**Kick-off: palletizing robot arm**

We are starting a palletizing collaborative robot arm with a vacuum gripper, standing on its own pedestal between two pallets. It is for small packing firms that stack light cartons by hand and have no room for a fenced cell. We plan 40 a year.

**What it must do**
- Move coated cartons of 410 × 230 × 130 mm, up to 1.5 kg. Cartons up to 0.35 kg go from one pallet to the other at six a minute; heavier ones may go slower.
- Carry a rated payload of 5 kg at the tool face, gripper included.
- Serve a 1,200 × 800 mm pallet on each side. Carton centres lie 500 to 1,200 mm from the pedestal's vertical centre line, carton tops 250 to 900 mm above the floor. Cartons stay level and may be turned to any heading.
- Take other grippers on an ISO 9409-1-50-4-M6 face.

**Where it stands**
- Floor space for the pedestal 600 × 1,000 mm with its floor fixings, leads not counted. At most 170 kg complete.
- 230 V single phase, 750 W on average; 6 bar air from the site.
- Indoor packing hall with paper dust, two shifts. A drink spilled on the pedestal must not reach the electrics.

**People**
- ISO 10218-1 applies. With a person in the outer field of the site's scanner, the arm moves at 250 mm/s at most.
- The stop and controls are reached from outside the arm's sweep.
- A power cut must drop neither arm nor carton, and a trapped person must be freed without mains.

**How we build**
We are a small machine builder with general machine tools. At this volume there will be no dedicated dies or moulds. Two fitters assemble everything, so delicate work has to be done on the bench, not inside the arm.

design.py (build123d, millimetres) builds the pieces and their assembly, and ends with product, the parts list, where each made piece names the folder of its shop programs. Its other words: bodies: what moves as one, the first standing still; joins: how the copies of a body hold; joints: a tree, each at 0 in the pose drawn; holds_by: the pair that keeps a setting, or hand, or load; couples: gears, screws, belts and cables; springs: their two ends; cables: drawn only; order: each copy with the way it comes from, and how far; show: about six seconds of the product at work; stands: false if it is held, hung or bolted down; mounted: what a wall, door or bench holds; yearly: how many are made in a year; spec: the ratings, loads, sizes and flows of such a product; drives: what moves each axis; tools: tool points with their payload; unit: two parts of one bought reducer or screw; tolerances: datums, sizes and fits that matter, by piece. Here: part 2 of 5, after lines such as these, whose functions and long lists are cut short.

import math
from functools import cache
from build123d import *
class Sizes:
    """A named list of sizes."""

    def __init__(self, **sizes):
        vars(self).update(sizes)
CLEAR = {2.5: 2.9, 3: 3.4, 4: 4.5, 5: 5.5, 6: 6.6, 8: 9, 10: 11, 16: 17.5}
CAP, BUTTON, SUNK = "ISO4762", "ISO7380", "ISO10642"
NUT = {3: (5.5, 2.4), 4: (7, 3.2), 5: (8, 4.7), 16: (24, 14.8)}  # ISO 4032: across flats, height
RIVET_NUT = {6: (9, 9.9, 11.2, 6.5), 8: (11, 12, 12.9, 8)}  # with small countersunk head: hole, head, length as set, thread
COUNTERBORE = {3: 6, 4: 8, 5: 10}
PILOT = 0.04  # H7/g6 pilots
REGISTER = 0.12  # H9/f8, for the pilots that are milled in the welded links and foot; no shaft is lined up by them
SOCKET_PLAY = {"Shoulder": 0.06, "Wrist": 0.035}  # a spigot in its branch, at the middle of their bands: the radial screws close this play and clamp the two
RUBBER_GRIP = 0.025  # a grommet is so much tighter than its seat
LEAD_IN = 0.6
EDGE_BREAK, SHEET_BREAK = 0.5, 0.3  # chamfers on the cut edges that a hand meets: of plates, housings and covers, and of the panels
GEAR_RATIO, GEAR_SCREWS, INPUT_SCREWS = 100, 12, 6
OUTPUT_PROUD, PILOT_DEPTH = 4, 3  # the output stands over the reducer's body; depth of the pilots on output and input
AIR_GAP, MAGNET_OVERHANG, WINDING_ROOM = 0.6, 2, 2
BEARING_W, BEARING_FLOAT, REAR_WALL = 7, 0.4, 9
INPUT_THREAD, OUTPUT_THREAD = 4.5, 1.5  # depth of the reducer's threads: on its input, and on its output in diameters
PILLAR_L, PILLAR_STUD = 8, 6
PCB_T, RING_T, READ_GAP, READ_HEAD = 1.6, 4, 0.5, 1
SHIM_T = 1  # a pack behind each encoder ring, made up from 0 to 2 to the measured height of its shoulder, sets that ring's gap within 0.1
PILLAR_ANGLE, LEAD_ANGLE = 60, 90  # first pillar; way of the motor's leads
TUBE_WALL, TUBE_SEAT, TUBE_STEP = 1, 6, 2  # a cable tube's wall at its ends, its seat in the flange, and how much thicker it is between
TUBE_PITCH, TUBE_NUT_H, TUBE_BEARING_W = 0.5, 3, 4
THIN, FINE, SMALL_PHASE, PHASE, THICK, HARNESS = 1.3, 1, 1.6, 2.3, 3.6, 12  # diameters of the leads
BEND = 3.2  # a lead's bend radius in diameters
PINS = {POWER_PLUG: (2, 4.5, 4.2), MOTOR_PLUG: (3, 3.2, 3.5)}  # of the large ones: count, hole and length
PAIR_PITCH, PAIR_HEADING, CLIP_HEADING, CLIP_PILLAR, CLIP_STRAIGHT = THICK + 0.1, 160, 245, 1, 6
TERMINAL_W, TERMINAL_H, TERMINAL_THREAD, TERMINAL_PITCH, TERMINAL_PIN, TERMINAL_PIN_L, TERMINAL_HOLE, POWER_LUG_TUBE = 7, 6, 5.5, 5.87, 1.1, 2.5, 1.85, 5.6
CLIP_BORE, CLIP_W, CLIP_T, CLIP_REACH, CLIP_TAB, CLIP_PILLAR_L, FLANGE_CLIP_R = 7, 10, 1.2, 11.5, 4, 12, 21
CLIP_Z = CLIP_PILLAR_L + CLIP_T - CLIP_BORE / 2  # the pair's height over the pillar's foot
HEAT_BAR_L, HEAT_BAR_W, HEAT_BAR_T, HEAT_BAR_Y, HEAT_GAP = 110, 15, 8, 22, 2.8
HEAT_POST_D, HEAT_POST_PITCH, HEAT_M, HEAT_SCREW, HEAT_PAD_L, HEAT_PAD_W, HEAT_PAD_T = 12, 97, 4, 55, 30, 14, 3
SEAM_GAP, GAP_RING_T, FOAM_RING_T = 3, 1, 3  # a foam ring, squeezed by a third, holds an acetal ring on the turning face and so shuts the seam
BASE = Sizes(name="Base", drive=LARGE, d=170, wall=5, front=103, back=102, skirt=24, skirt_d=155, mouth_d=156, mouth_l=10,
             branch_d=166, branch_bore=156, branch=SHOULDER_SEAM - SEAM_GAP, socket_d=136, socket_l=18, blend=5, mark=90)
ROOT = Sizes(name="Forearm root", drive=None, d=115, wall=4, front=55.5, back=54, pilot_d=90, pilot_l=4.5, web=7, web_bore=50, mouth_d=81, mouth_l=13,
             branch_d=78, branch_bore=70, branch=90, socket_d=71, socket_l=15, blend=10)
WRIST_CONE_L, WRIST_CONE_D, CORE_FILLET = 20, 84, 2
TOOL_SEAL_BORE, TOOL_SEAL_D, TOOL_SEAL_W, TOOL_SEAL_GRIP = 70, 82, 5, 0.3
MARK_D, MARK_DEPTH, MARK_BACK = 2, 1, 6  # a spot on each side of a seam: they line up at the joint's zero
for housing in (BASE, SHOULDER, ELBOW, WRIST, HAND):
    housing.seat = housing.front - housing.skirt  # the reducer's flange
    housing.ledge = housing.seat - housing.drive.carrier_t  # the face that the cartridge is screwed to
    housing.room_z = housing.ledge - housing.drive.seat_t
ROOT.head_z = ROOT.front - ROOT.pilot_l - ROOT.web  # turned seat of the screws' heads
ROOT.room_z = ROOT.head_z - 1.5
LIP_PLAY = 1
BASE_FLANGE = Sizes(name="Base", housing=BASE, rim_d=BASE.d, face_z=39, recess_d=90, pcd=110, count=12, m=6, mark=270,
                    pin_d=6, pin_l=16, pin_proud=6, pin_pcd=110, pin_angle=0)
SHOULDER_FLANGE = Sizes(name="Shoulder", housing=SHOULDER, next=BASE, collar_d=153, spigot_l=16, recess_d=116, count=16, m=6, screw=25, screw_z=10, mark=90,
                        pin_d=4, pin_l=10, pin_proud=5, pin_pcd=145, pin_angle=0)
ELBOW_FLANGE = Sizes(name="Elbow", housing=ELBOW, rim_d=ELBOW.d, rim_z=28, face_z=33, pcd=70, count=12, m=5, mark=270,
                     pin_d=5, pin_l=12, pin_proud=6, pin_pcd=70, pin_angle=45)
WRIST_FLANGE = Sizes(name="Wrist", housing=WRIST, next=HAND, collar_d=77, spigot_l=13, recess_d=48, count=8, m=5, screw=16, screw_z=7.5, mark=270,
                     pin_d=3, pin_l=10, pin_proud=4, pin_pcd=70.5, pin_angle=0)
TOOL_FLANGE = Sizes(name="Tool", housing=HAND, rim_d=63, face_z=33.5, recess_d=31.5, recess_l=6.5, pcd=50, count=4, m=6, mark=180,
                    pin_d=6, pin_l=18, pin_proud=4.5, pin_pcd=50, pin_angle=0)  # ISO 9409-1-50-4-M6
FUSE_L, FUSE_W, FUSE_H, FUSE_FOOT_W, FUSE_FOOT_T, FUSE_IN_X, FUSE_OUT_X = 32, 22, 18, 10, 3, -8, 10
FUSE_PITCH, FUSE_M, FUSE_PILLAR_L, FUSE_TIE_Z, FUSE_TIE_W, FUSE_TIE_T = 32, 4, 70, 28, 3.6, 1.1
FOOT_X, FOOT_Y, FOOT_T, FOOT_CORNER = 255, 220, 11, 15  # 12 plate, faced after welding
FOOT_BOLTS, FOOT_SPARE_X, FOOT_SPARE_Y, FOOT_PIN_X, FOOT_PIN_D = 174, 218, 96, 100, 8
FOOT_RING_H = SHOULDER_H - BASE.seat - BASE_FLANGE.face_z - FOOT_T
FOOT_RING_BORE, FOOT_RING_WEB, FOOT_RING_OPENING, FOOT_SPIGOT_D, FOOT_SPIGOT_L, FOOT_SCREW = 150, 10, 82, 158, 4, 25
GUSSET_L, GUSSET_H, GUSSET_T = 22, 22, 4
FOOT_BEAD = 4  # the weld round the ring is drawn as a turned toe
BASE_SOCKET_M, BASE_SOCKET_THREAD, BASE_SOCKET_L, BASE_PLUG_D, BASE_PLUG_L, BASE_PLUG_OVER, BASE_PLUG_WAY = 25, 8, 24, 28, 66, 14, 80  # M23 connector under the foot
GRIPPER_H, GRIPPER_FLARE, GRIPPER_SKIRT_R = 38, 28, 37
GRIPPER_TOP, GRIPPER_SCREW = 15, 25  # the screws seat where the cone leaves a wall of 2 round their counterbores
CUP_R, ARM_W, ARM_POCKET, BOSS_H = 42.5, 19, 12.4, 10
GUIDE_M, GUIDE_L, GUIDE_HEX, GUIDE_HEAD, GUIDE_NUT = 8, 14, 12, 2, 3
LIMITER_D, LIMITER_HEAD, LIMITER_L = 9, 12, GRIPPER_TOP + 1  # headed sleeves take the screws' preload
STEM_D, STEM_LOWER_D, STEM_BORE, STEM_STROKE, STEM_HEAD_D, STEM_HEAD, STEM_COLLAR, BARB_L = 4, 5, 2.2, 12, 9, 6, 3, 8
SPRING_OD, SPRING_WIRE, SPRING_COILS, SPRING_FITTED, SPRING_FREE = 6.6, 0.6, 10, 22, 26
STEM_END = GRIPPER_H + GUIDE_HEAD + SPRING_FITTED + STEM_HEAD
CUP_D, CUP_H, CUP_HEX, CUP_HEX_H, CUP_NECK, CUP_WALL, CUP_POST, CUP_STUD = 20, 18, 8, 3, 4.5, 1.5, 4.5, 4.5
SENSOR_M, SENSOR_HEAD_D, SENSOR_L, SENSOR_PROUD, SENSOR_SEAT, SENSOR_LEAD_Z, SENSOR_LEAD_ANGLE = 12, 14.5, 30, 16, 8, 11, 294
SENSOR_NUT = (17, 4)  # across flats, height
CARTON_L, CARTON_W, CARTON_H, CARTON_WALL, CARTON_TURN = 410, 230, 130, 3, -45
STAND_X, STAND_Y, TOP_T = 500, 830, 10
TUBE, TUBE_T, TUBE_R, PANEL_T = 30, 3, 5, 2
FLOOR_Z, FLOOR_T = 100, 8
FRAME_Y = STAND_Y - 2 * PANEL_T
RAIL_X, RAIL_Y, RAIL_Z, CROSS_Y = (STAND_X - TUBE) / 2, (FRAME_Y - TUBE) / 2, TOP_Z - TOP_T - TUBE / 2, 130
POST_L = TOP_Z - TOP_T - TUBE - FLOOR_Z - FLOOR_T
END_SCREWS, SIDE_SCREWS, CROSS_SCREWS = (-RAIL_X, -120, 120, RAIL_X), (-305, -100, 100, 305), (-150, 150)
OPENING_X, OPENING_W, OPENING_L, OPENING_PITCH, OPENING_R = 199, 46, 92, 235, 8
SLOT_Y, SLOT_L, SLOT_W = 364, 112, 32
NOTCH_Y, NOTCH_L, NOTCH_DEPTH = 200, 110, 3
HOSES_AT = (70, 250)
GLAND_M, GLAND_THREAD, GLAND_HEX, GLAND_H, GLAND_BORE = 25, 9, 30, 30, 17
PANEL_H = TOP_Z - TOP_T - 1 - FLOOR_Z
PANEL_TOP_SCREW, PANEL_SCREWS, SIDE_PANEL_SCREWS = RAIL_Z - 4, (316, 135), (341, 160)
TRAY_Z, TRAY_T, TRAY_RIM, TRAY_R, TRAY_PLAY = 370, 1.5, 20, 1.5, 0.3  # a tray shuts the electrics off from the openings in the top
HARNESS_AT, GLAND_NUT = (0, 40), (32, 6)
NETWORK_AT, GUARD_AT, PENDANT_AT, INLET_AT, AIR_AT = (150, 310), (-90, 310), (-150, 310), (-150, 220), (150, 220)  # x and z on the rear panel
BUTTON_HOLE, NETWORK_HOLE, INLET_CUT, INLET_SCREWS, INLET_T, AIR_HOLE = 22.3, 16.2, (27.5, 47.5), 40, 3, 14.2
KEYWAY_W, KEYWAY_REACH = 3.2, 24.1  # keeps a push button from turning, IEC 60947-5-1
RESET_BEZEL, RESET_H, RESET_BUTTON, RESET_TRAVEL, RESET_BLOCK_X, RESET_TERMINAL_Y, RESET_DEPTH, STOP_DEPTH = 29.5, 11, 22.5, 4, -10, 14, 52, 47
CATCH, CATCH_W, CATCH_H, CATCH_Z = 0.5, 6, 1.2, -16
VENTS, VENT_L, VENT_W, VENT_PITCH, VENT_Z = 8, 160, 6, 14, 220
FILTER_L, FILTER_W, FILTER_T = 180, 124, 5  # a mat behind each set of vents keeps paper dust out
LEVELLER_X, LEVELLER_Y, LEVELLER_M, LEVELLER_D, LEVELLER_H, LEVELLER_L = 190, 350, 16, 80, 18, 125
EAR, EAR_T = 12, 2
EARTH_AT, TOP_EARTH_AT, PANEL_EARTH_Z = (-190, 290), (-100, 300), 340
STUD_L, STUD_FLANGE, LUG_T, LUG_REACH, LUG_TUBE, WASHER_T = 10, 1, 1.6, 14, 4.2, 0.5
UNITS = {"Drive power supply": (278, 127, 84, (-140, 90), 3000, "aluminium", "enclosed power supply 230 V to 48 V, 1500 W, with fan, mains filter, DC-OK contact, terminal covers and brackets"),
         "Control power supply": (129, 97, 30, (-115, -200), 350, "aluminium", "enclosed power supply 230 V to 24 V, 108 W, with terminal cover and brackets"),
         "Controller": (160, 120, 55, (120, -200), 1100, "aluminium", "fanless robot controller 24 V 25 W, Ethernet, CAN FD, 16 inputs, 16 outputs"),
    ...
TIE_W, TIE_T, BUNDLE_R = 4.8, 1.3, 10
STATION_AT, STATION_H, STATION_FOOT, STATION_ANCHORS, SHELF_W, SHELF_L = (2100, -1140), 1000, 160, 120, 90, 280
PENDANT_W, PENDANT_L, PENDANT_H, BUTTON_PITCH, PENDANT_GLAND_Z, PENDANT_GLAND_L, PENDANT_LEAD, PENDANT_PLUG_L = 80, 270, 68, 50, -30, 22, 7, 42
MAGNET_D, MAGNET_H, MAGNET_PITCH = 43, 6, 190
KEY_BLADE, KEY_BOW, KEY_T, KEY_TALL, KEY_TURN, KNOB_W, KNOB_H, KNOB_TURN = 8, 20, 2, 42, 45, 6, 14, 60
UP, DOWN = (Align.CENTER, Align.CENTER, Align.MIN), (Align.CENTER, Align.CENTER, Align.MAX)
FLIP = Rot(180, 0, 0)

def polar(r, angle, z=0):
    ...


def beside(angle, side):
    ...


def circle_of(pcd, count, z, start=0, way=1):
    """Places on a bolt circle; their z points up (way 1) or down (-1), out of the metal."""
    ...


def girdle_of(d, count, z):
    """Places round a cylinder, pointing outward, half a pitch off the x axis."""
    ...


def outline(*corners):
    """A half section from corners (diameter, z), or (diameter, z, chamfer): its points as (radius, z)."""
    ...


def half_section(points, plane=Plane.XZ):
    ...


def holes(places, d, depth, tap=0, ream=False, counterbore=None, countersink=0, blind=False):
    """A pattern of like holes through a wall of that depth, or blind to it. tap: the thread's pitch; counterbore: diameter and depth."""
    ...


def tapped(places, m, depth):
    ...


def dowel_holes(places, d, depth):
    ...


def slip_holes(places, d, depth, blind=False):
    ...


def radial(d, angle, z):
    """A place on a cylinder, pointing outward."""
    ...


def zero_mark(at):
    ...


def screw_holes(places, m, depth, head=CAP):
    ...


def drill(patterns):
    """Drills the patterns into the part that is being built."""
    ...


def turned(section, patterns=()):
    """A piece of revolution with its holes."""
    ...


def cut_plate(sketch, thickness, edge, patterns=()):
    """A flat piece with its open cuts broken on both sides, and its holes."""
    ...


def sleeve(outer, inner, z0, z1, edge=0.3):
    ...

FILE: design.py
def flange_section(f):
    """From the cable way over the pilot on the reducer and the rim to the outer face."""
    h = f.housing
    s, lip, step = h.drive, h.skirt_d - LIP_PLAY, h.skirt + SEAM_GAP
    way, hub_z = s.tube_d - 2 * TUBE_WALL, s.out_z + TUBE_SEAT
    inner = [(s.tube_d, hub_z), (s.tube_d, s.out_z, 0.5), (s.out_d + PILOT, s.out_z), (s.out_d + PILOT, s.lip_z, 0.5)]
    if f is TOOL_FLANGE:
        floor, apron_z, apron_top = f.face_z - f.recess_l, h.skirt - TOOL_SEAL_W, s.lip_z + 2  # the seal runs on an apron round the reducer
        apron = [(s.body_d + LIP_PLAY, s.lip_z), (s.body_d + LIP_PLAY, apron_z, 0.3), (TOOL_SEAL_BORE, apron_z, 0.8), (TOOL_SEAL_BORE, apron_top, 0.5), (f.rim_d, apron_top)]
        return outline((way, hub_z), *inner, *apron, (f.rim_d, f.face_z, LEAD_IN), (f.recess_d, f.face_z, 0.5), (f.recess_d, floor), (way, floor, 0.5))
    if f is BASE_FLANGE:
        outer = [(lip, step), (f.rim_d, step, 0.4), (f.rim_d, f.face_z, 0.5), (f.recess_d, f.face_z, LEAD_IN), (f.recess_d, s.screw_seat), (way, s.screw_seat, 1.5)]
    elif f is ELBOW_FLANGE:
        outer = [(lip, step), (f.rim_d, step, 0.4), (f.rim_d, f.rim_z, 0.5), (ROOT.pilot_d - REGISTER, f.rim_z), (ROOT.pilot_d - REGISTER, f.face_z, LEAD_IN), (way, f.face_z, 1.5)]
    else:
        spigot, end, floor = f.next.socket_d - SOCKET_PLAY[f.name], step + f.spigot_l, flange_floor(f)
        outer = [(lip, h.skirt - 1), (f.collar_d, h.skirt - 1), (f.collar_d, step), (spigot, step), (spigot, end, 1), (f.recess_d, end, 0.5), (f.recess_d, floor), (way, floor, 1)]
    return outline((way, hub_z), *inner, (lip, s.lip_z, 0.5), *outer)


def flange_floor(f):
    """The face in which the cable way and the screws into the reducer begin."""
    s = f.housing.drive
    return f.face_z if f in (ELBOW_FLANGE, TOOL_FLANGE) else max(s.screw_seat, s.out_z + TUBE_SEAT + 1.5)


def output_screws(f):
    """Places of the screws into the reducer's output; the tool flange leaves four out for its pin hole."""
    s = f.housing.drive
    places = circle_of(s.out_pcd, GEAR_SCREWS, s.screw_seat)
    return [at for k, at in enumerate(places) if k % 3] if f is TOOL_FLANGE else places


def flange_pin(f):
    """The place on the face where the flange's dowel stands."""
    return circle_of(f.pin_pcd, 1, f.housing.skirt + SEAM_GAP if hasattr(f, "next") else f.face_z, f.pin_angle)[0]


FLANGE_CLIP = Pos(FLANGE_CLIP_R, CLIP_REACH, flange_floor(SHOULDER_FLANGE)) * Rot(0, 0, -90)  # the foot of a P-clip's pillar in the shoulder's flange


def fuse_pillars(z):
    return circle_of(FUSE_PITCH, 2, ELBOW_FLANGE.face_z + z, 90)


def flange_holes(f):
    s, step, pin = f.housing.drive, f.housing.skirt + SEAM_GAP, flange_pin(f)
    top, pin_depth = flange_floor(f), pin.position.Z - (s.out_z if f is ELBOW_FLANGE else s.lip_z)
    sunk = top - s.screw_seat
    patterns = [holes([Pos(0, 0, sunk) * at for at in output_screws(f)], CLEAR[s.out_m], top - s.out_z, counterbore=(COUNTERBORE[s.out_m], sunk) if sunk else None),
                holes([pin], f.pin_d, pin_depth, ream=True) if f is TOOL_FLANGE else dowel_holes([pin], f.pin_d, pin_depth)]
    if f is BASE_FLANGE:
        return patterns + [tapped(circle_of(f.pcd, f.count, f.face_z, 15), f.m, f.face_z - s.lip_z), zero_mark(radial(f.rim_d, f.mark, (step + f.face_z) / 2))]
    if f is ELBOW_FLANGE:
        return patterns + [tapped(circle_of(f.pcd, f.count, top, f.pin_angle)[1:], f.m, top - s.out_z), tapped(fuse_pillars(0), FUSE_M, top - s.out_z),
                           zero_mark(radial(f.rim_d, f.mark, (step + f.rim_z) / 2))]
    if f is SHOULDER_FLANGE:
        patterns.append(tapped([FLANGE_CLIP], 3, top - s.out_z))
    if f is TOOL_FLANGE:
        return patterns + [tapped(circle_of(f.pcd, f.count, top, 45), f.m, top - s.lip_z), zero_mark(radial(f.rim_d, f.mark, f.face_z - 2 * MARK_BACK))]
    return patterns + [tapped(girdle_of(f.next.socket_d, f.count, step + f.screw_z), f.m, (f.next.socket_d - f.recess_d) / 2)]


@cache
def make_flange(f):
    return turned(flange_section(f), flange_holes(f))


def gap_ring_sizes(f):
    """Outside and bore of the two rings that close a joint's seam."""
    if hasattr(f, "next"):
        return WRIST_CONE_D if f is WRIST_FLANGE else f.next.branch_d - 1, f.collar_d + 0.4
    return f.rim_d - 1, f.housing.skirt_d - LIP_PLAY + 0.4


@cache
def make_gap_ring(f, thickness=GAP_RING_T):
    outer, inner = gap_ring_sizes(f)
    with BuildPart() as ring:
        with BuildSketch():
            Circle(outer / 2)
            Circle(inner / 2, mode=Mode.SUBTRACT)
        extrude(amount=thickness)
    return ring.part


def board_holes(s):
    return [polar(s.pillar_pcd / 2, PILLAR_ANGLE + 120 * k) for k in range(3)]


def plug_radius(s, socket):
    return s.radii.get(socket, s.rim_plug)


def swung(at, heading, to, r):
    """The other end of an arc that turns left between two headings."""
    return at + beside(heading, r) - beside(to, r)


def pair_way(s, p):
    """A pole's way over a large board, as places and headings: in the cable tube, over its rim, into the clip and out of it, at the lug's mouth, and its terminal."""
    r = BEND * THICK + (0.5 - p.pole) * PAIR_PITCH
    held = board_holes(s)[CLIP_PILLAR] + beside(CLIP_HEADING, CLIP_REACH + p.pole * PAIR_PITCH)
    into, out = [held + polar(i * CLIP_STRAIGHT / 2, CLIP_HEADING) for i in (-1, 1)]
    risen, mouth = swung(into, CLIP_HEADING, PAIR_HEADING, r), swung(out, CLIP_HEADING, p.heading, r)
    return [(risen - polar(BEND * THICK, PAIR_HEADING), PAIR_HEADING), (risen, PAIR_HEADING), (into, CLIP_HEADING), (out, CLIP_HEADING),
            (mouth, p.heading), (mouth + polar(LUG_REACH, p.heading), p.heading)]


def terminal_at(s, p):
    return pair_way(s, p)[-1][0]


@cache
def make_driver_board(s):
    """Seen from the cover, so its y is the drive's -y."""
    with BuildPart() as board:
        with BuildSketch():
            Circle(s.board_d / 2)
            Circle(s.board_bore / 2, mode=Mode.SUBTRACT)
            with Locations(*board_holes(s)):
                Circle(1.6, mode=Mode.SUBTRACT)
            for socket, p in s.plugs.items():
                if p in PINS:
                    count, hole, _ = PINS[p]
                    with Locations(Rot(0, 0, -s.angles[socket]) * Pos(plug_radius(s, socket), 0)):
                        with GridLocations(0, p.pitch, 1, count):
                            Circle(hole / 2, mode=Mode.SUBTRACT)
            for at in [terminal_at(s, p) for p in s.poles_48v]:
                with Locations((at.X, -at.Y)):
                    with GridLocations(TERMINAL_PITCH, TERMINAL_PITCH, 2, 2):
                        Circle(TERMINAL_HOLE / 2, mode=Mode.SUBTRACT)
        extrude(amount=PCB_T)
    return board.part


# ======== The drive's bought pieces

RUN = 0.9  # room round what turns inside a bought unit


@cache
def make_reducer_housing(s):
    top, pocket, way = s.out_z - OUTPUT_PROUD, s.out_d + RUN, s.hollow_d + RUN
    return turned(outline((way, -s.body_depth), (s.body_d, -s.body_depth, 0.8), (s.body_d, 0), (s.flange_d, 0, 0.3), (s.flange_d, s.flange_t, 0.3), (s.body_d, s.flange_t),
                          (s.body_d, top, 0.8), (pocket, top), (pocket, 2), (way, 2)),
                  [screw_holes(circle_of(s.flange_pcd, GEAR_SCREWS, s.flange_t, 15), s.flange_m, s.flange_t)])


@cache
def make_reducer_output(s):
    return turned(outline((s.hollow_d + RUN, 2.3), (s.out_d, 2.3, 0.5), (s.out_d, s.out_z, 0.5), (s.hollow_d + RUN, s.out_z, 0.5)),
                  [tapped(circle_of(s.out_pcd, GEAR_SCREWS, s.out_z), s.out_m, OUTPUT_THREAD * s.out_m)])


@cache
def make_wave_generator(s):
    neck = -s.body_depth - 0.4
    return turned(outline((s.hollow_bore, s.in_z), (s.in_d, s.in_z, 0.5), (s.in_d, neck), (s.hollow_d, neck), (s.hollow_d, s.out_z - 1, 0.5), (s.hollow_bore, s.out_z - 1)),
                  [tapped(circle_of(s.in_pcd, INPUT_SCREWS, s.in_z, 0, -1), s.in_m, INPUT_THREAD)])


@cache
def make_stator(s):
    with BuildPart() as stack:
        add(sleeve(s.motor_d, s.gap_d, s.stack_rear, s.stack_z, 0.5))
        with Locations((0, 0, s.stack_rear)):
            with PolarLocations(s.gap_d / 2, s.slots):
                Box(2.4, 1.2, s.stack, align=UP, mode=Mode.SUBTRACT)  # slot mouths
    return stack.part


@cache
def make_windings(s):
    with BuildPart() as windings:
        for z in (s.stack_z, s.stack_rear - s.winding):
            add(sleeve(s.motor_d - 2 * s.rim, s.gap_d + 2.6, z, z + s.winding, 1.2))
    return windings.part


@cache
def make_rotor(s):
    outer, rear = s.gap_d - 2 * AIR_GAP, s.stack_rear - MAGNET_OVERHANG
    with BuildPart() as rotor:
        add(sleeve(outer, s.rotor_bore, rear, s.rotor_z, 0.5))
        with Locations((0, 0, rear)):
            with PolarLocations(outer / 2, s.poles):
                Box(4, 0.5, s.rotor_z - rear, align=UP, mode=Mode.SUBTRACT)  # between the magnets
    return rotor.part


def bearing_ring(bore, outside, width, inner):
    # The row of balls is a rib on the inner ring
    side, edge = bore if inner else outside, width / 24
    race, half = bore + round(0.32 * (outside - bore), 1) + 0.1 * (not inner), width / 5 + 0.05 * (not inner)
    balls = race + (outside - bore) / 4
    return turned(outline((side, 0, edge), (race, 0), (race, width / 2 - half), (balls, width / 2 - half), (balls, width / 2 + half), (race, width / 2 + half), (race, width), (side, width, edge)))


@cache
def make_bearing_ring(s, inner):
    return bearing_ring(s.tail_d, s.bearing_d, BEARING_W, inner)


@cache
def make_tube_bearing_ring(s, inner):
    return bearing_ring(s.journal_d, s.tube_bearing_d, TUBE_BEARING_W, inner)


@cache
def make_tube_nut(s):
    with BuildPart() as nut:
        with BuildSketch():
            Circle(s.nut_d / 2)
            with PolarLocations(s.nut_d / 2, 4):
                Rectangle(1.6, 2.5, mode=Mode.SUBTRACT)  # for the socket spanner
            Circle(s.tube_d / 2, mode=Mode.SUBTRACT)
        extrude(amount=TUBE_NUT_H)
    return nut.part


def make_tool_seal():
    """Its case, and a lip that leans outward and presses on the flange's apron."""
    case, lip, w = TOOL_SEAL_D + 0.1, TOOL_SEAL_BORE - TOOL_SEAL_GRIP, TOOL_SEAL_W
    return turned(outline((case, 0, 0.5), (case, w, 0.3), (lip + 1, w), (lip, w - 3), (lip + 2, w - 3.5), (lip + 3, w - 1.2), (case - 3, w - 1.2), (case - 3, 0)))


@cache
def make_plug(p):
    with BuildPart() as mated:
        Box(p.depth, p.width, p.height, align=UP)
        chamfer(mated.edges().filter_by(Axis.Z).group_by(Axis.Y)[0], p.depth / 5)  # its key
        if p in PINS:
            count, hole, length = PINS[p]
            with GridLocations(0, p.pitch, 1, count):
                Cylinder(hole / 2 - 0.1, length, align=DOWN)
    return mated.part


def make_power_terminal(p):
    with BuildPart() as terminal:
        Box(TERMINAL_W, TERMINAL_W, TERMINAL_H, align=UP)
        with GridLocations(TERMINAL_PITCH, TERMINAL_PITCH, 2, 2):
            Box(TERMINAL_PIN, TERMINAL_PIN, TERMINAL_PIN_L, align=DOWN)
        with Locations((0, 0, TERMINAL_H)):
            Cylinder(p.m / 2, TERMINAL_THREAD, align=DOWN, mode=Mode.SUBTRACT)
    return terminal.part


def make_p_clip():
    """z = 0 is its pillar's top, and the loop hangs beside that. Its two legs are drawn as one"""
    with BuildPart() as clip:
        with BuildSketch(Plane.XZ):
            with Locations((-CLIP_TAB, 0)):
                Rectangle(CLIP_TAB + CLIP_REACH, 2 * CLIP_T, align=Align.MIN)
            with Locations((CLIP_REACH, CLIP_Z - CLIP_PILLAR_L)):
                Circle(CLIP_BORE / 2 + CLIP_T)
                Circle(CLIP_BORE / 2, mode=Mode.SUBTRACT)
        extrude(amount=CLIP_W / 2, both=True)
        fillet(clip.edges().filter_by(Axis.Z).group_by(Axis.X)[0], 3)
        Hole(CLEAR[3] / 2)
    return clip.part


def make_heat_pad():
    """As squeezed between bar and board; the bridge's switches sink into it."""
    with BuildPart() as pad:
        Box(HEAT_PAD_L, HEAT_PAD_W, HEAT_GAP, align=DOWN)
    return pad.part


def lead_notch(s, outer):
    """The way for the motor's leads past brake and reader."""
    with BuildSketch() as notch:
        SlotCenterPoint(polar(max(s.lead_r, outer / 2) + 1, LEAD_ANGLE), polar(s.lead_r, LEAD_ANGLE), s.lead_d + 2)
    return notch.sketch


@cache
def make_brake(s):
    bore, chamber, z = s.tail_d + 3, s.pillar_pcd - 11, s.rear_z
    with BuildPart() as brake:  # counter plate, chamber for the disc, armature and magnet body
        revolve(half_section(outline((bore, z), (s.brake_d, z, 0.5), (s.brake_d, s.brake_z, 0.5), (bore, s.brake_z), (bore, z - 5.2), (chamber, z - 5.2), (chamber, z - 1.8), (bore, z - 1.8))), axis=Axis.Z)
        drill([holes(circle_of(s.pillar_pcd, 3, s.brake_z, 0, -1), CLEAR[s.brake_m], s.brake_l, counterbore=(COUNTERBORE[s.brake_m], s.brake_l - s.brake_grip)),
               tapped(circle_of(s.pillar_pcd, 3, s.brake_z, PILLAR_ANGLE, -1), 3, PILLAR_STUD + 1)])
        extrude(lead_notch(s, s.brake_d), amount=s.brake_z, mode=Mode.SUBTRACT)
    return brake.part


@cache
def make_brake_disc(s):
    with BuildPart() as disc:
        with BuildSketch(Plane.XY.offset(s.rear_z - 2)):
            Circle(s.tail_d / 2)
            Rectangle(s.tail_d, s.flats + 0.1, mode=Mode.INTERSECT)
        hub = extrude(amount=-3, mode=Mode.PRIVATE)
        with Locations((0, 0, s.rear_z - 2)):
            Cylinder(s.pillar_pcd / 2 - 6, 3, align=DOWN)
        add(hub, mode=Mode.SUBTRACT)
    return disc.part


@cache
def make_motor_ring(s):
    return sleeve(s.ring_d, s.ring_seat, s.shaft_end, s.shaft_end + RING_T, 0.5)


@cache
def make_output_ring(s):
    return sleeve(s.ring_d, s.tube_d, s.output_ring_z - RING_T, s.output_ring_z, 0.2)


def make_shim(outer, bore):
    # The pack is drawn as one ring
    return turned(outline((bore, 0), (outer, 0), (outer, SHIM_T), (bore, SHIM_T)))


@cache
def make_reader(s):
    with BuildPart() as reader:
        with BuildSketch(Plane.XY.offset(s.reader_z)):
            Circle(s.brake_d / 2)
            Circle(s.output_shim_d / 2 + 1, mode=Mode.SUBTRACT)
            with Locations(*board_holes(s)):
                Circle(1.6, mode=Mode.SUBTRACT)
            add(lead_notch(s, s.brake_d), mode=Mode.SUBTRACT)
        extrude(amount=-PCB_T)
        with Locations((0, 0, s.reader_z - PCB_T / 2)):
            with PolarLocations(s.ring_d / 2 - 3, 2):  # two opposite read heads on each side: their mean cancels a ring's run-out
                Box(5, 5, PCB_T + 2 * READ_HEAD)
    return reader.part


@cache
def make_tube_grommet(s):
    way = s.tube_d - 2 * TUBE_WALL
    grip = way * (1 + RUBBER_GRIP)
    return turned(outline((way - 1.8, -6), (grip, -6, 0.4), (grip, 0), (way + 5, 0), (way + 5, 1.2, 0.5), (way - 1.8, 1.2, 0.8)))


@cache
def make_pillar(m, length):
    with BuildPart() as pillar:
        with BuildSketch():
            RegularPolygon(NUT[m][0] / 2, 6, major_radius=False)
        extrude(amount=length)
        Cylinder(m / 2, PILLAR_STUD, align=DOWN)
        with Locations((0, 0, length)):
            Cylinder(m / 2, PILLAR_STUD, align=DOWN, mode=Mode.SUBTRACT)
    return pillar.part


# ======== Foot


def corners_of(x, y, z=0):
    return [Pos(i * x / 2, j * y / 2, z) for i in (-1, 1) for j in (-1, 1)]


def foot_pins(z):
    return [Pos(i * FOOT_PIN_X, i * FOOT_SPARE_Y / 2, z) for i in (-1, 1)]


def foot_plate_face():
    with BuildSketch() as face:
        RectangleRounded(FOOT_X, FOOT_Y, FOOT_CORNER)
        Circle(FOOT_SPIGOT_D / 2 + 0.25, mode=Mode.SUBTRACT)
    return face.sketch


def foot_plate_holes():
    spare = [Pos(i * FOOT_SPARE_X / 2, j * FOOT_SPARE_Y, FOOT_T) for i in (-1, 1) for j in (-1, 0, 1)]
    return [screw_holes(corners_of(FOOT_BOLTS, FOOT_BOLTS, FOOT_T), 10, FOOT_T), screw_holes(spare, 6, FOOT_T), holes(foot_pins(FOOT_T), FOOT_PIN_D + 0.1, FOOT_T)]


def make_foot_plate():
    return cut_plate(foot_plate_face(), FOOT_T, EDGE_BREAK, foot_plate_holes())


FOOT_PILOT_D = BASE_FLANGE.recess_d - REGISTER


def foot_ring_section(stock=0):
    """stock: what is left on pilot and seat until the foot is welded."""
    top, web, pilot, toe = FOOT_RING_H, FOOT_RING_H - FOOT_RING_WEB, FOOT_PILOT_D + 2 * stock, BASE.d + 2 * FOOT_BEAD
    floor = web + BASE_SOCKET_THREAD
    return outline((FOOT_RING_BORE, -FOOT_SPIGOT_L, 0.5), (FOOT_SPIGOT_D, -FOOT_SPIGOT_L, LEAD_IN), (FOOT_SPIGOT_D, 0), (toe, 0), (toe, 0.5), (BASE.d, FOOT_BEAD + 0.5), (BASE.d, top + stock, 0.5 + stock),
                   (pilot, top + stock), (pilot, top + PILOT_DEPTH, LEAD_IN + stock), (FOOT_RING_OPENING, top + PILOT_DEPTH, 0.5), (FOOT_RING_OPENING, floor), (0, floor), (0, web), (FOOT_RING_BORE, web))


BASE_SOCKET_PLACE = Pos(0, 0, FOOT_RING_H - FOOT_RING_WEB) * FLIP


def foot_ring_holes():
    f = BASE_FLANGE
    return [screw_holes(circle_of(f.pcd, f.count, FOOT_RING_H, 15), f.m, FOOT_RING_WEB), slip_holes(circle_of(f.pin_pcd, 1, FOOT_RING_H), f.pin_d, FOOT_RING_WEB),
            holes([BASE_SOCKET_PLACE], BASE_SOCKET_M, BASE_SOCKET_THREAD, tap=1.5)]


def make_foot_ring():
    return turned(foot_ring_section(), foot_ring_holes())


def gusset_face():
    with BuildSketch() as face:
        Polygon((FOOT_BEAD + 1, 0), (GUSSET_L, 0), (GUSSET_L, 2), (2, GUSSET_H), (0, GUSSET_H), (0, FOOT_BEAD + 1), align=None)
    return face.sketch


def make_gusset():
    with BuildPart() as gusset:
        extrude(gusset_face(), amount=GUSSET_T)
    return gusset.part


def make_base_socket():
    return turned(outline((0, -BASE_SOCKET_THREAD), (BASE_SOCKET_M, -BASE_SOCKET_THREAD, 0.7), (BASE_SOCKET_M, 0), (30, 0), (30, 6, 0.5), (23, 6), (23, BASE_SOCKET_L, 0.7), (0, BASE_SOCKET_L)))


def make_base_plug():
    """z = 0 is the socket's face, over which its coupling nut reaches."""
    end = BASE_PLUG_L - BASE_PLUG_OVER
    return turned(outline((23, -BASE_PLUG_OVER, 0.5), (BASE_PLUG_D, -BASE_PLUG_OVER, 0.7), (BASE_PLUG_D, 10, 0.7), (25, 10), (25, end, 3), (0, end), (0, 0), (23, 0)))


# ======== Gripper


@cache
def make_gripper_body():
    f, nose, boss_z = TOOL_FLANGE, CUP_R + ARM_W / 2, GRIPPER_H - BOSS_H
    with BuildPart() as arms:  # four flared arms with round ends
        with BuildSketch():
            for angle in (0, 90):
                SlotCenterToCenter(2 * CUP_R, ARM_W, rotation=angle)
        extrude(amount=GRIPPER_H)
        revolve(half_section(outline((0, 0), (f.rim_d - 2, 0), (2 * nose + 2, GRIPPER_FLARE + 2), (2 * nose + 2, GRIPPER_H), (0, GRIPPER_H))), axis=Axis.Z, mode=Mode.INTERSECT)
    with BuildPart() as body:
        spigot = f.recess_d - 0.3
        revolve(half_section(outline((0, -4), (spigot, -4, 0.8), (spigot, 0), (f.rim_d, 0), (f.rim_d, 6), (2 * GRIPPER_SKIRT_R, GRIPPER_FLARE), (2 * GRIPPER_SKIRT_R, GRIPPER_H, 1), (0, GRIPPER_H))), axis=Axis.Z)
        add(arms.part)
        with BuildSketch():  # a pocket for each hose leaves two ribs, which hold the guide's nut
            with PolarLocations(CUP_R + ARM_POCKET / 2, 4):
                RectangleRounded(2 * ARM_POCKET + 2.4, ARM_POCKET, 4)
        extrude(amount=boss_z, mode=Mode.SUBTRACT)
        with BuildSketch(Plane.XY.offset(GRIPPER_H - SENSOR_SEAT)):  # room for the sensor's nut and lead
            RegularPolygon(SENSOR_NUT[0] / 2 + 0.25, 6, major_radius=False)
        extrude(amount=-GRIPPER_H, mode=Mode.SUBTRACT)
        drill([holes(circle_of(f.pcd, f.count, GRIPPER_H, 45), LIMITER_D, GRIPPER_H, counterbore=(13, GRIPPER_H - GRIPPER_TOP)),
               holes(circle_of(f.pcd, 1, 0, 0, -1), f.pin_d + 0.2, 6),
               holes([Pos(polar(nose, SENSOR_LEAD_ANGLE, SENSOR_LEAD_Z)) * Rot(0, 0, SENSOR_LEAD_ANGLE) * Rot(0, 90, 0)], 5, nose - 5)])
        drill([holes(circle_of(2 * CUP_R, 4, GRIPPER_H), GUIDE_M + 0.4, BOSS_H), holes([Pos(0, 0, GRIPPER_H)], SENSOR_M + 0.4, SENSOR_SEAT)])
    return body.part


def make_compression_limiter():
    # Its knurl, 0.5 larger than the hole, is melted in and is left out
    bore, body = CLEAR[TOOL_FLANGE.m], LIMITER_D + 0.06
    return turned(outline((bore, 0), (body, 0, 0.3), (body, GRIPPER_TOP), (LIMITER_HEAD, GRIPPER_TOP), (LIMITER_HEAD, LIMITER_L), (bore, LIMITER_L)))


def make_stem_guide():
    with BuildPart() as guide:
        with BuildSketch(Plane.XY.offset(GRIPPER_H)):
            RegularPolygon(GUIDE_HEX / 2, 6, major_radius=False)
        extrude(amount=GUIDE_HEAD)
        with Locations((0, 0, GRIPPER_H)):
            Cylinder(GUIDE_M / 2, GUIDE_L, align=DOWN)
        Hole(STEM_D / 2 + 0.03)
    return guide.part


def make_stem_guide_nut():
    return hexagon_nut(GUIDE_M, GUIDE_HEX, GUIDE_NUT)


def make_carton_sensor_nut():
    return hexagon_nut(SENSOR_M, *SENSOR_NUT)


def make_stem():
    collar, step, head = GRIPPER_H - GUIDE_L, GRIPPER_H + GUIDE_HEAD + STEM_STROKE, STEM_END - STEM_HEAD
    barb = collar - STEM_COLLAR
    return turned(outline((STEM_BORE, barb - BARB_L), (3.6, barb - BARB_L), (4.8, barb - 4), (4, barb - 4), (4, barb), (7, barb), (7, collar), (STEM_D, collar), (STEM_D, step), (STEM_LOWER_D, step),
                          (STEM_LOWER_D, head), (STEM_HEAD_D, head, 0.5), (STEM_HEAD_D, STEM_END, 0.5), (5, STEM_END), (5, STEM_END - CUP_STUD - 0.7), (STEM_BORE, STEM_END - CUP_STUD - 0.7)))


def make_stem_spring():
    with BuildPart() as spring:
        with BuildSketch():
            Circle(SPRING_OD / 2)
            Circle(SPRING_OD / 2 - SPRING_WIRE, mode=Mode.SUBTRACT)
        extrude(amount=SPRING_FITTED)
    return spring.part


def make_cup_fitting():
    with BuildPart() as fitting:
        with BuildSketch():
            RegularPolygon(CUP_HEX / 2, 6, major_radius=False)
        extrude(amount=CUP_HEX_H)
        Cylinder(2.5, CUP_STUD, align=DOWN)
        Cylinder(CUP_POST / 2, CUP_HEX_H + CUP_NECK, align=UP)
        Hole(STEM_BORE / 2)
    return fitting.part

def make_suction_cup():
    neck, z = CUP_POST + 2 * CUP_WALL, CUP_HEX_H + CUP_NECK
    outside = [(neck, CUP_HEX_H), (neck, z), (15, z + 3), (15, z + 4.5), (12, z + 7), (CUP_D, CUP_HEX_H + CUP_H - 1), (CUP_D, CUP_HEX_H + CUP_H)]
    return turned(outline(*outside, *[(d - 2 * CUP_WALL, z) for d, z in reversed(outside)]))


def make_carton_sensor():
    face = GRIPPER_H + SENSOR_PROUD
    return turned(outline((0, face - SENSOR_L), (SENSOR_M, face - SENSOR_L, 0.8), (SENSOR_M, GRIPPER_H), (SENSOR_HEAD_D, GRIPPER_H), (SENSOR_HEAD_D, face, 1.5), (0, face)))


def make_carton():
    with BuildPart() as carton:
        Box(CARTON_L, CARTON_W, CARTON_H, align=UP)
        fillet(carton.edges(), CARTON_WALL)
        with Locations((0, 0, CARTON_WALL)):
            Box(CARTON_L - 2 * CARTON_WALL, CARTON_W - 2 * CARTON_WALL, CARTON_H - 2 * CARTON_WALL, align=UP, mode=Mode.SUBTRACT)
    return carton.part


@cache
def make_cable_tie(d, angles, head_angle, tail):
    """A band round a link and round the hoses that lie on it at those angles, with its head and its loose end."""
    def band(grow):
        with BuildSketch() as hull:
            Circle(d / 2 + grow)
            r, away = BUNDLE_R + grow, d / 2 + BUNDLE_R
            spread = math.degrees(math.acos((d / 2 - BUNDLE_R) / away))
            for angle in angles:
                centre = polar(away, angle)
                with Locations(centre):
                    Circle(r)
                Polygon((0, 0), polar(d / 2 + grow, angle - spread), centre + polar(r, angle - spread), centre + polar(r, angle + spread), polar(d / 2 + grow, angle + spread), align=None)
        return hull.sketch

    with BuildPart() as tie:
        extrude(band(TIE_T), amount=TIE_W)
        with Locations(Rot(0, 0, head_angle) * Pos(d / 2 + 3, 0, TIE_W / 2) * Rot(0, 90, 0)):
            Box(8, 7, 6)
            Box(TIE_W, TIE_T, tail, align=UP)
        extrude(band(0), amount=TIE_W, mode=Mode.SUBTRACT)
    return tie.part


# ======== Pedestal


def top_screws(z):
    return ([Pos(x, j * RAIL_Y, z) for x in END_SCREWS for j in (-1, 1)] + [Pos(i * RAIL_X, y, z) for y in SIDE_SCREWS for i in (-1, 1)]
            + [Pos(x, j * CROSS_Y, z) for x in CROSS_SCREWS for j in (-1, 1)])


def top_plate_face():
    with BuildSketch() as face:
        RectangleRounded(STAND_X, STAND_Y, 3)
        with GridLocations(2 * OPENING_X, OPENING_PITCH, 2, 3):
            RectangleRounded(OPENING_W, OPENING_L, OPENING_R, mode=Mode.SUBTRACT)
        with GridLocations(0, 2 * SLOT_Y, 1, 2):
            SlotOverall(SLOT_L, SLOT_W, mode=Mode.SUBTRACT)
        with GridLocations(STAND_X + 2 * NOTCH_DEPTH, 2 * NOTCH_Y, 2, 2):
            RectangleRounded(4 * NOTCH_DEPTH, NOTCH_L, NOTCH_DEPTH, mode=Mode.SUBTRACT)
        with Locations(*top_screws(0)):
            Circle(CLEAR[8] / 2 + 0.5, mode=Mode.SUBTRACT)
        Circle(BASE_PLUG_WAY / 2, mode=Mode.SUBTRACT)  # for the arm's plug under the foot
    return face.sketch


def gland_places(z):
    # For the hoses behind the foot
    return [Pos(*HOSES_AT, z)]


def top_plate_holes():
    return [tapped(corners_of(FOOT_BOLTS, FOOT_BOLTS, TOP_T), 10, TOP_T), dowel_holes(foot_pins(TOP_T), FOOT_PIN_D, TOP_T),
            holes(gland_places(TOP_T), GLAND_M, TOP_T, tap=1.5, countersink=GLAND_M + 2)]


def make_top_plate():
    return cut_plate(top_plate_face(), TOP_T, EDGE_BREAK, top_plate_holes())


TRAY_X, TRAY_Y = STAND_X - 2 * TRAY_PLAY, FRAME_Y - 2 * TRAY_PLAY
BETWEEN_POSTS = (STAND_X - 2 * TUBE, FRAME_Y - 2 * TUBE)


def tray_glands(z):
    return [Pos(*at, z) for at in (HARNESS_AT, HOSES_AT)]


def tray_face(width, length):
    """A cross that fits round the posts, with the holes for two glands."""
    with BuildSketch() as face:
        Rectangle(width, BETWEEN_POSTS[1])
        Rectangle(BETWEEN_POSTS[0], length)
        fillet([v for v in face.vertices() if abs(v.X) < BETWEEN_POSTS[0] / 2 + 1 and abs(v.Y) < BETWEEN_POSTS[1] / 2 + 1], TUBE_R)
        with Locations(*tray_glands(0)):
            Circle(GLAND_M / 2 + 0.2, mode=Mode.SUBTRACT)
    return face.sketch


def make_drip_tray():
    bend = TRAY_R + TRAY_T
    with BuildPart() as tray:
        extrude(tray_face(TRAY_X - 2 * bend, TRAY_Y - 2 * bend), amount=TRAY_T)
        for plane, across, along in ((Plane.XZ, TRAY_X, BETWEEN_POSTS[1]), (Plane.YZ, TRAY_Y, BETWEEN_POSTS[0])):
            with BuildSketch(plane):  # two rims
                with Locations((0, TRAY_RIM)):
                    RectangleRounded(across, 2 * TRAY_RIM, bend)
                    RectangleRounded(across - 2 * TRAY_T, 2 * (TRAY_RIM - TRAY_T), TRAY_R, mode=Mode.SUBTRACT)
                Rectangle(across, 2 * TRAY_RIM, mode=Mode.INTERSECT)
                Rectangle(across - 2 * bend, 2 * TRAY_RIM, mode=Mode.SUBTRACT)
            extrude(amount=along / 2, both=True)
    return tray.part


def unit_screws(name):
    length, width = UNITS[name][:2]
    return corners_of(width - 2 * EAR, length + EAR)


def floor_plate_face():
    with BuildSketch() as face:
        RectangleRounded(STAND_X, FRAME_Y, TUBE_R)
    return face.sketch


def floor_plate_holes():
    units = [Pos(*UNITS[name][3], FLOOR_T) * at for name in UNITS for at in unit_screws(name)]
    return [tapped(units + [Pos(*EARTH_AT, FLOOR_T)], 4, FLOOR_T), screw_holes(corners_of(2 * LEVELLER_X, 2 * LEVELLER_Y, FLOOR_T), LEVELLER_M, FLOOR_T)]


def make_floor_plate():
    with BuildPart() as plate:
        extrude(floor_plate_face(), amount=FLOOR_T)
        drill(floor_plate_holes())
    return plate.part


def rail(name, length, top=(), outer=(), drop=0, across=()):
    """A frame tube along x, drilled for rivet nuts: M8 on top, and M6 for the panels at -y (outer) and on top and underneath (across)."""
    faces = {8: [Pos(x, 0, TUBE / 2) for x in top],
             6: [Pos(x, -TUBE / 2, -drop) * Rot(90, 0, 0) for x in outer] + [Rot(turn, 0, 0) * Pos(x, 0, TUBE / 2) for x in across for turn in (0, 180)]}
    return Sizes(name=name, length=length, holes=[holes(places, RIVET_NUT[m][0], TUBE_T, countersink=RIVET_NUT[m][1]) for m, places in faces.items() if places])


POST_Z = FLOOR_Z + FLOOR_T + POST_L / 2
END_RAIL = rail("End rail", STAND_X, top=END_SCREWS, outer=[0], drop=RAIL_Z - PANEL_TOP_SCREW)
SIDE_RAIL = rail("Side rail", FRAME_Y - 2 * TUBE, top=SIDE_SCREWS, outer=[0], drop=RAIL_Z - PANEL_TOP_SCREW)
CROSS_RAIL = rail("Cross rail", STAND_X - 2 * TUBE, top=CROSS_SCREWS)
POST = rail("Post", POST_L, outer=[z - POST_Z for z in PANEL_SCREWS], across=[z - POST_Z for z in SIDE_PANEL_SCREWS])  # serves left and right
STATION_POST = rail("Station post", STATION_H - FLOOR_T - PANEL_T)


@cache
def make_rail(r):
    with BuildPart() as tube:
        with BuildSketch(Plane.YZ):
            RectangleRounded(TUBE, TUBE, TUBE_R)
            RectangleRounded(TUBE - 2 * TUBE_T, TUBE - 2 * TUBE_T, TUBE_R - TUBE_T, mode=Mode.SUBTRACT)
        extrude(amount=r.length / 2, both=True)
        drill(r.holes)
    return tube.part


def panel_screws(side):
    """A panel's y is the height over the floor."""
    half, heights = (RAIL_Y, SIDE_PANEL_SCREWS) if side == "Side" else (RAIL_X, PANEL_SCREWS)
    return [Pos(0, PANEL_TOP_SCREW)] + [Pos(i * half, z) for i in (-1, 1) for z in heights]


def inlet_screws(z):
    return [Pos(INLET_AT[0] + i * INLET_SCREWS / 2, INLET_AT[1], z) for i in (-1, 1)]


def panel_face(side):
    width = FRAME_Y if side == "Side" else STAND_X + 2 * PANEL_T
    with BuildSketch() as face:
        with Locations((0, FLOOR_Z + PANEL_H / 2)):
            RectangleRounded(width, PANEL_H, 3)
        with Locations(*panel_screws(side)):
            Circle(3.75, mode=Mode.SUBTRACT)
        if side == "Rear":
            with Locations(NETWORK_AT, GUARD_AT, PENDANT_AT):
                Circle(NETWORK_HOLE / 2, mode=Mode.SUBTRACT)
            with Locations(AIR_AT):
                Circle(AIR_HOLE / 2, mode=Mode.SUBTRACT)
            with Locations(INLET_AT):
                RectangleRounded(*INLET_CUT, 2, mode=Mode.SUBTRACT)
            with Locations(*inlet_screws(0)):
                Circle(CLEAR[3] / 2, mode=Mode.SUBTRACT)
        if side != "Front":
            with Locations((0, VENT_Z)):
                with GridLocations(0, VENT_PITCH, 1, VENTS):
                    SlotOverall(VENT_L, VENT_W, mode=Mode.SUBTRACT)
    return face.sketch


@cache
def make_panel(side):
    return cut_plate(panel_face(side), PANEL_T, SHEET_BREAK)


def make_filter_mat():
    with BuildPart() as mat:
        Box(FILTER_L, FILTER_W, FILTER_T, align=DOWN)
    return mat.part


def make_unit(name):
    length, width, height = UNITS[name][:3]
    with BuildPart() as unit:
        Box(width, length, height, align=UP)
        fillet(unit.edges().filter_by(Axis.Y).group_by(Axis.Z)[-1], 2)
        Box(width, length + 2 * EAR, EAR_T, align=UP)
        drill([screw_holes([Pos(0, 0, EAR_T) * at for at in unit_screws(name)], 4, EAR_T)])
    return unit.part


def make_levelling_foot():
    with BuildPart() as foot:
        revolve(half_section(outline((0, 0), (LEVELLER_D, 0), (LEVELLER_D, 6), (2 * LEVELLER_M, LEVELLER_H), (LEVELLER_M, LEVELLER_H), (LEVELLER_M, LEVELLER_L, 1), (0, LEVELLER_L))), axis=Axis.Z)
        with BuildSketch():  # lug for the floor anchor
            SlotCenterPoint((0, LEVELLER_D / 2), (0, LEVELLER_D), 36)
            with Locations((0, LEVELLER_D)):
                Circle(6.5, mode=Mode.SUBTRACT)
        extrude(amount=4)
    return foot.part


def station_foot_face():
    with BuildSketch() as face:
        RectangleRounded(STATION_FOOT, STATION_FOOT, 10)
        with Locations(*corners_of(STATION_ANCHORS, STATION_ANCHORS)):
            Circle(6.5, mode=Mode.SUBTRACT)
    return face.sketch


def make_station_foot():
    with BuildPart() as plate:
        extrude(station_foot_face(), amount=FLOOR_T)
    return plate.part


def station_shelf_face():
    with BuildSketch() as face:
        RectangleRounded(SHELF_W, SHELF_L, 10)
    return face.sketch


def make_station_shelf():
    with BuildPart() as shelf:
        extrude(station_shelf_face(), amount=PANEL_T)
    return shelf.part


BUTTON_Y = {name: (2 - k) * BUTTON_PITCH for k, name in enumerate(("Emergency stop", "Reset", "Mode", "Axis", "Enabling"))}


def make_pendant_lid():
    """z = 0 is its face."""
    with BuildPart() as lid:
        with BuildSketch():
            RectangleRounded(PENDANT_W, PENDANT_L, 6)
            with Locations(*[(0, y) for y in BUTTON_Y.values()]):
                Circle(BUTTON_HOLE / 2, mode=Mode.SUBTRACT)
                Rectangle(KEYWAY_W, KEYWAY_REACH - BUTTON_HOLE / 2, align=(Align.CENTER, Align.MIN), mode=Mode.SUBTRACT)
        extrude(amount=-PANEL_T)
    return lid.part


def make_pendant_box():
    # Its gland is part of it, and the lid's captive screws are left out
    with BuildPart() as box:
        with BuildSketch(Plane.XY.offset(-PANEL_T)):
            RectangleRounded(PENDANT_W, PENDANT_L, 6)
        extrude(amount=PANEL_T - PENDANT_H)
        with BuildSketch(Plane.XY.offset(-PANEL_T)):
            RectangleRounded(PENDANT_W - 5, PENDANT_L - 5, 3.5)
        extrude(amount=PANEL_T + 3 - PENDANT_H, mode=Mode.SUBTRACT)
        with Locations(Pos(0, PENDANT_L / 2, PENDANT_GLAND_Z) * Rot(-90, 0, 0)):
            Cylinder(10, PENDANT_GLAND_L, align=UP)
            Cylinder(PENDANT_LEAD / 2 + 0.1, 2 * PENDANT_GLAND_L, mode=Mode.SUBTRACT)
    return box.part


def make_pendant_magnet():
    return turned(outline((0, 0), (MAGNET_D, 0, 0.5), (MAGNET_D, MAGNET_H, 0.5), (0, MAGNET_H)))


def make_pendant_plug():
    """z = 0 is the panel's face."""
    end = 4 + PENDANT_PLUG_L
    return turned(outline((8.6, -4), (12, -4, 0.4), (12, 4), (15, 4, 0.5), (15, 16), (13, 16), (10, end), (0, end), (0, 4), (8.6, 4)))


def make_stop_body():
    return turned(outline((0, -14), (22, -14), (22, 0), (29.5, 0), (29.5, 11, 1), (16.2, 11), (16.2, -3), (0, -3)))


def make_stop_head():
    return turned(outline((0, 2), (16, 2), (16, 20), (40, 20, 1), (40, 33), (30, 39), (0, 39)))


def make_stop_nut():
    return sleeve(29, 22, -PANEL_T - 6, -PANEL_T, 0.5)


def make_stop_contacts():
    with BuildPart() as block:
        with Locations((0, 0, -14)):
            Box(30, 40, STOP_DEPTH - 14, align=DOWN)
    return block.part


def make_reset_barrel():
    with BuildPart() as barrel:
        Cylinder(RESET_BEZEL / 2, RESET_H, align=UP)
        chamfer(barrel.edges().sort_by(Axis.Z)[-1], 2.2)
        Cylinder(11, 18, align=DOWN)
        with Locations((0, 0, 1)):
            Cylinder(RESET_BUTTON / 2 + 0.15, 20, align=UP, mode=Mode.SUBTRACT)
        with BuildSketch(Plane.XY.offset(CATCH_Z)):  # groove for the contacts' catches
            Circle(11)
            Circle(11 - CATCH - 0.1, mode=Mode.SUBTRACT)
        extrude(amount=CATCH_H + 0.3, mode=Mode.SUBTRACT)
        with Locations((0, 11, 0)):
            Box(3, 2.4, 1.6, align=DOWN)  # key for the notch in the panel
    return barrel.part


def make_reset_button():
    with BuildPart() as button:
        with Locations((0, 0, RESET_H)):
            Cylinder(RESET_BUTTON / 2, RESET_H - 1.2 - RESET_TRAVEL, align=DOWN)
        fillet(button.edges().sort_by(Axis.Z)[-1], 0.8)
    return button.part


def selector_hub():
    with BuildPart() as hub:
        with Locations((0, 0, RESET_H)):
            Cylinder(RESET_BUTTON / 2, RESET_H - 1.2, align=DOWN)
    return hub.part


def make_mode_key():
    """The lock's cylinder with the key in it."""
    with BuildPart() as key:
        add(selector_hub())
        with BuildSketch(Plane.YZ):
            with Locations((0, RESET_H)):
                Rectangle(KEY_BLADE, KEY_TALL - RESET_H - KEY_BOW, align=(Align.CENTER, Align.MIN))
            with Locations((0, KEY_TALL - KEY_BOW / 2)):
                RectangleRounded(KEY_BOW + 4, KEY_BOW, 7)
        extrude(amount=KEY_T / 2, both=True)
    return key.part


def make_axis_knob():
    with BuildPart() as knob:
        add(selector_hub())
        with BuildSketch(Plane.XY.offset(RESET_H)):
            SlotOverall(RESET_BUTTON - 1, KNOB_W, rotation=90)
        extrude(amount=KNOB_H)
    return knob.part


def make_reset_nut():
    with BuildPart() as nut:
        with BuildSketch(Plane.XY.offset(-PANEL_T)):
            Circle(14)
            with PolarLocations(14, 12):
                Circle(1, mode=Mode.SUBTRACT)  # grips for the ring spanner
            Circle(11.05, mode=Mode.SUBTRACT)
        extrude(amount=-5)
    return nut.part


@cache
def make_contacts(blocks):
    rows = (RESET_BLOCK_X, -RESET_BLOCK_X)[:blocks]
    terminals = [(x, j * RESET_TERMINAL_Y) for x in rows for j in (-1, 1)]
    with BuildPart() as block:
        with BuildSketch(Plane.XY.offset(-14)):
            RectangleRounded(30, 40, 2)  # collar that clips on the barrel
        extrude(amount=-10)
        with Locations((0, 0, -14)):
            Cylinder(11.05, 8, mode=Mode.SUBTRACT)
        with BuildSketch(Plane.XY.offset(CATCH_Z)):  # its two catches
            Circle(11.05)
            Circle(11 - CATCH, mode=Mode.SUBTRACT)
            Rectangle(CATCH_W, 30, mode=Mode.INTERSECT)
        extrude(amount=CATCH_H)
        with Locations(*[(x, 0, -24) for x in rows]):
            Box(9.6, 38, RESET_DEPTH - 24, align=DOWN)
        with Locations(*[(*at, -RESET_DEPTH) for at in terminals]):
            Cylinder(3.3, 8, mode=Mode.SUBTRACT)
        with Locations(*[(*at, 3 - RESET_DEPTH) for at in terminals]):  # terminal screws
            Cylinder(2.8, 2.4)
            Box(6, 0.8, 1.2, align=DOWN, mode=Mode.SUBTRACT)
    return block.part


def make_network_socket():
    return turned(outline((0, -15), (16, -15), (16, 0), (20, 0), (20, 4, 0.4), (12, 4), (12, -5), (8.4, -5), (8.4, 3.5), (0, 3.5)))


def make_network_socket_nut():
    return hexagon_nut(16, 19, 3)


def make_mains_inlet():
    with BuildPart() as inlet:
        with BuildSketch():
            RectangleRounded(INLET_SCREWS + 10, INLET_CUT[1] + 4, 4)
        extrude(amount=INLET_T)
        drill([screw_holes(circle_of(INLET_SCREWS, 2, INLET_T), 3, INLET_T, SUNK)])
        with BuildSketch():
            RectangleRounded(INLET_CUT[0] - 0.6, INLET_CUT[1] - 0.6, 2)
        extrude(amount=-24)
        with Locations((0, -13.5, INLET_T)):  # IEC 60320 C14
            Box(24, 16, 17, align=DOWN, mode=Mode.SUBTRACT)
        with Locations((0, 14, INLET_T)):  # the switch's rocker stands still
            Box(16, 11, 4, align=UP)
    return inlet.part


def make_air_inlet():
    return turned(outline((8, -20), (14, -20, 0.7), (14, 0), (19, 0), (19, 5), (14, 5), (14, 12, 1), (8, 12)))


def make_air_inlet_nut():
    return hexagon_nut(14, 17, 4)


def make_cable_gland():
    # Body, dome nut and the slit insert with a hole for each lead are one piece with one bore
    with BuildPart() as gland:
        with BuildSketch():
            RegularPolygon(GLAND_HEX / 2, 6, major_radius=False)
        extrude(amount=0.6 * GLAND_H)
        revolve(half_section(outline((0, -GLAND_THREAD), (GLAND_M, -GLAND_THREAD, 0.7), (GLAND_M, 0), (GLAND_HEX - 1, 0), (GLAND_HEX - 1, GLAND_H, 5), (0, GLAND_H))), axis=Axis.Z)
        Hole(GLAND_BORE / 2)
    return gland.part


def make_gland_nut():
    return hexagon_nut(GLAND_M, *GLAND_NUT)


def make_ring_terminal(m, tube):
    with BuildPart() as lug:
        with BuildSketch():
            Circle(m / 2 + 2)
            Rectangle(LUG_REACH, 3, align=(Align.MIN, Align.CENTER))
            Circle(m / 2 + 0.15, mode=Mode.SUBTRACT)
        extrude(amount=LUG_T)
        with BuildSketch(Plane.YZ.offset(LUG_REACH)):
            with Locations((0, tube / 2 + 0.1)):
                Circle(tube / 2)
        extrude(amount=-LUG_REACH / 2)
    return lug.part


def make_earth_stud():
    return turned(outline((0, 0), (5.5, 0), (5.5, STUD_FLANGE), (4, STUD_FLANGE), (4, STUD_L, 0.4), (0, STUD_L)))


def make_wrist_fuse():
    with BuildPart() as holder:
        Box(FUSE_L, FUSE_W, FUSE_H, align=UP)
        fillet(holder.edges().filter_by(Axis.Z), 3)
        with BuildSketch():
            SlotCenterToCenter(FUSE_PITCH, FUSE_FOOT_W, rotation=90)
        extrude(amount=FUSE_FOOT_T)
        drill([screw_holes(circle_of(FUSE_PITCH, 2, FUSE_FOOT_T, 90), FUSE_M, FUSE_FOOT_T)])
        with Locations((0, 0, FUSE_H)):  # the two fuses stand out of it
            with GridLocations(0, FUSE_W / 2, 1, 2):
                Box(10.9, 3.6, 4, align=UP)
    return holder.part
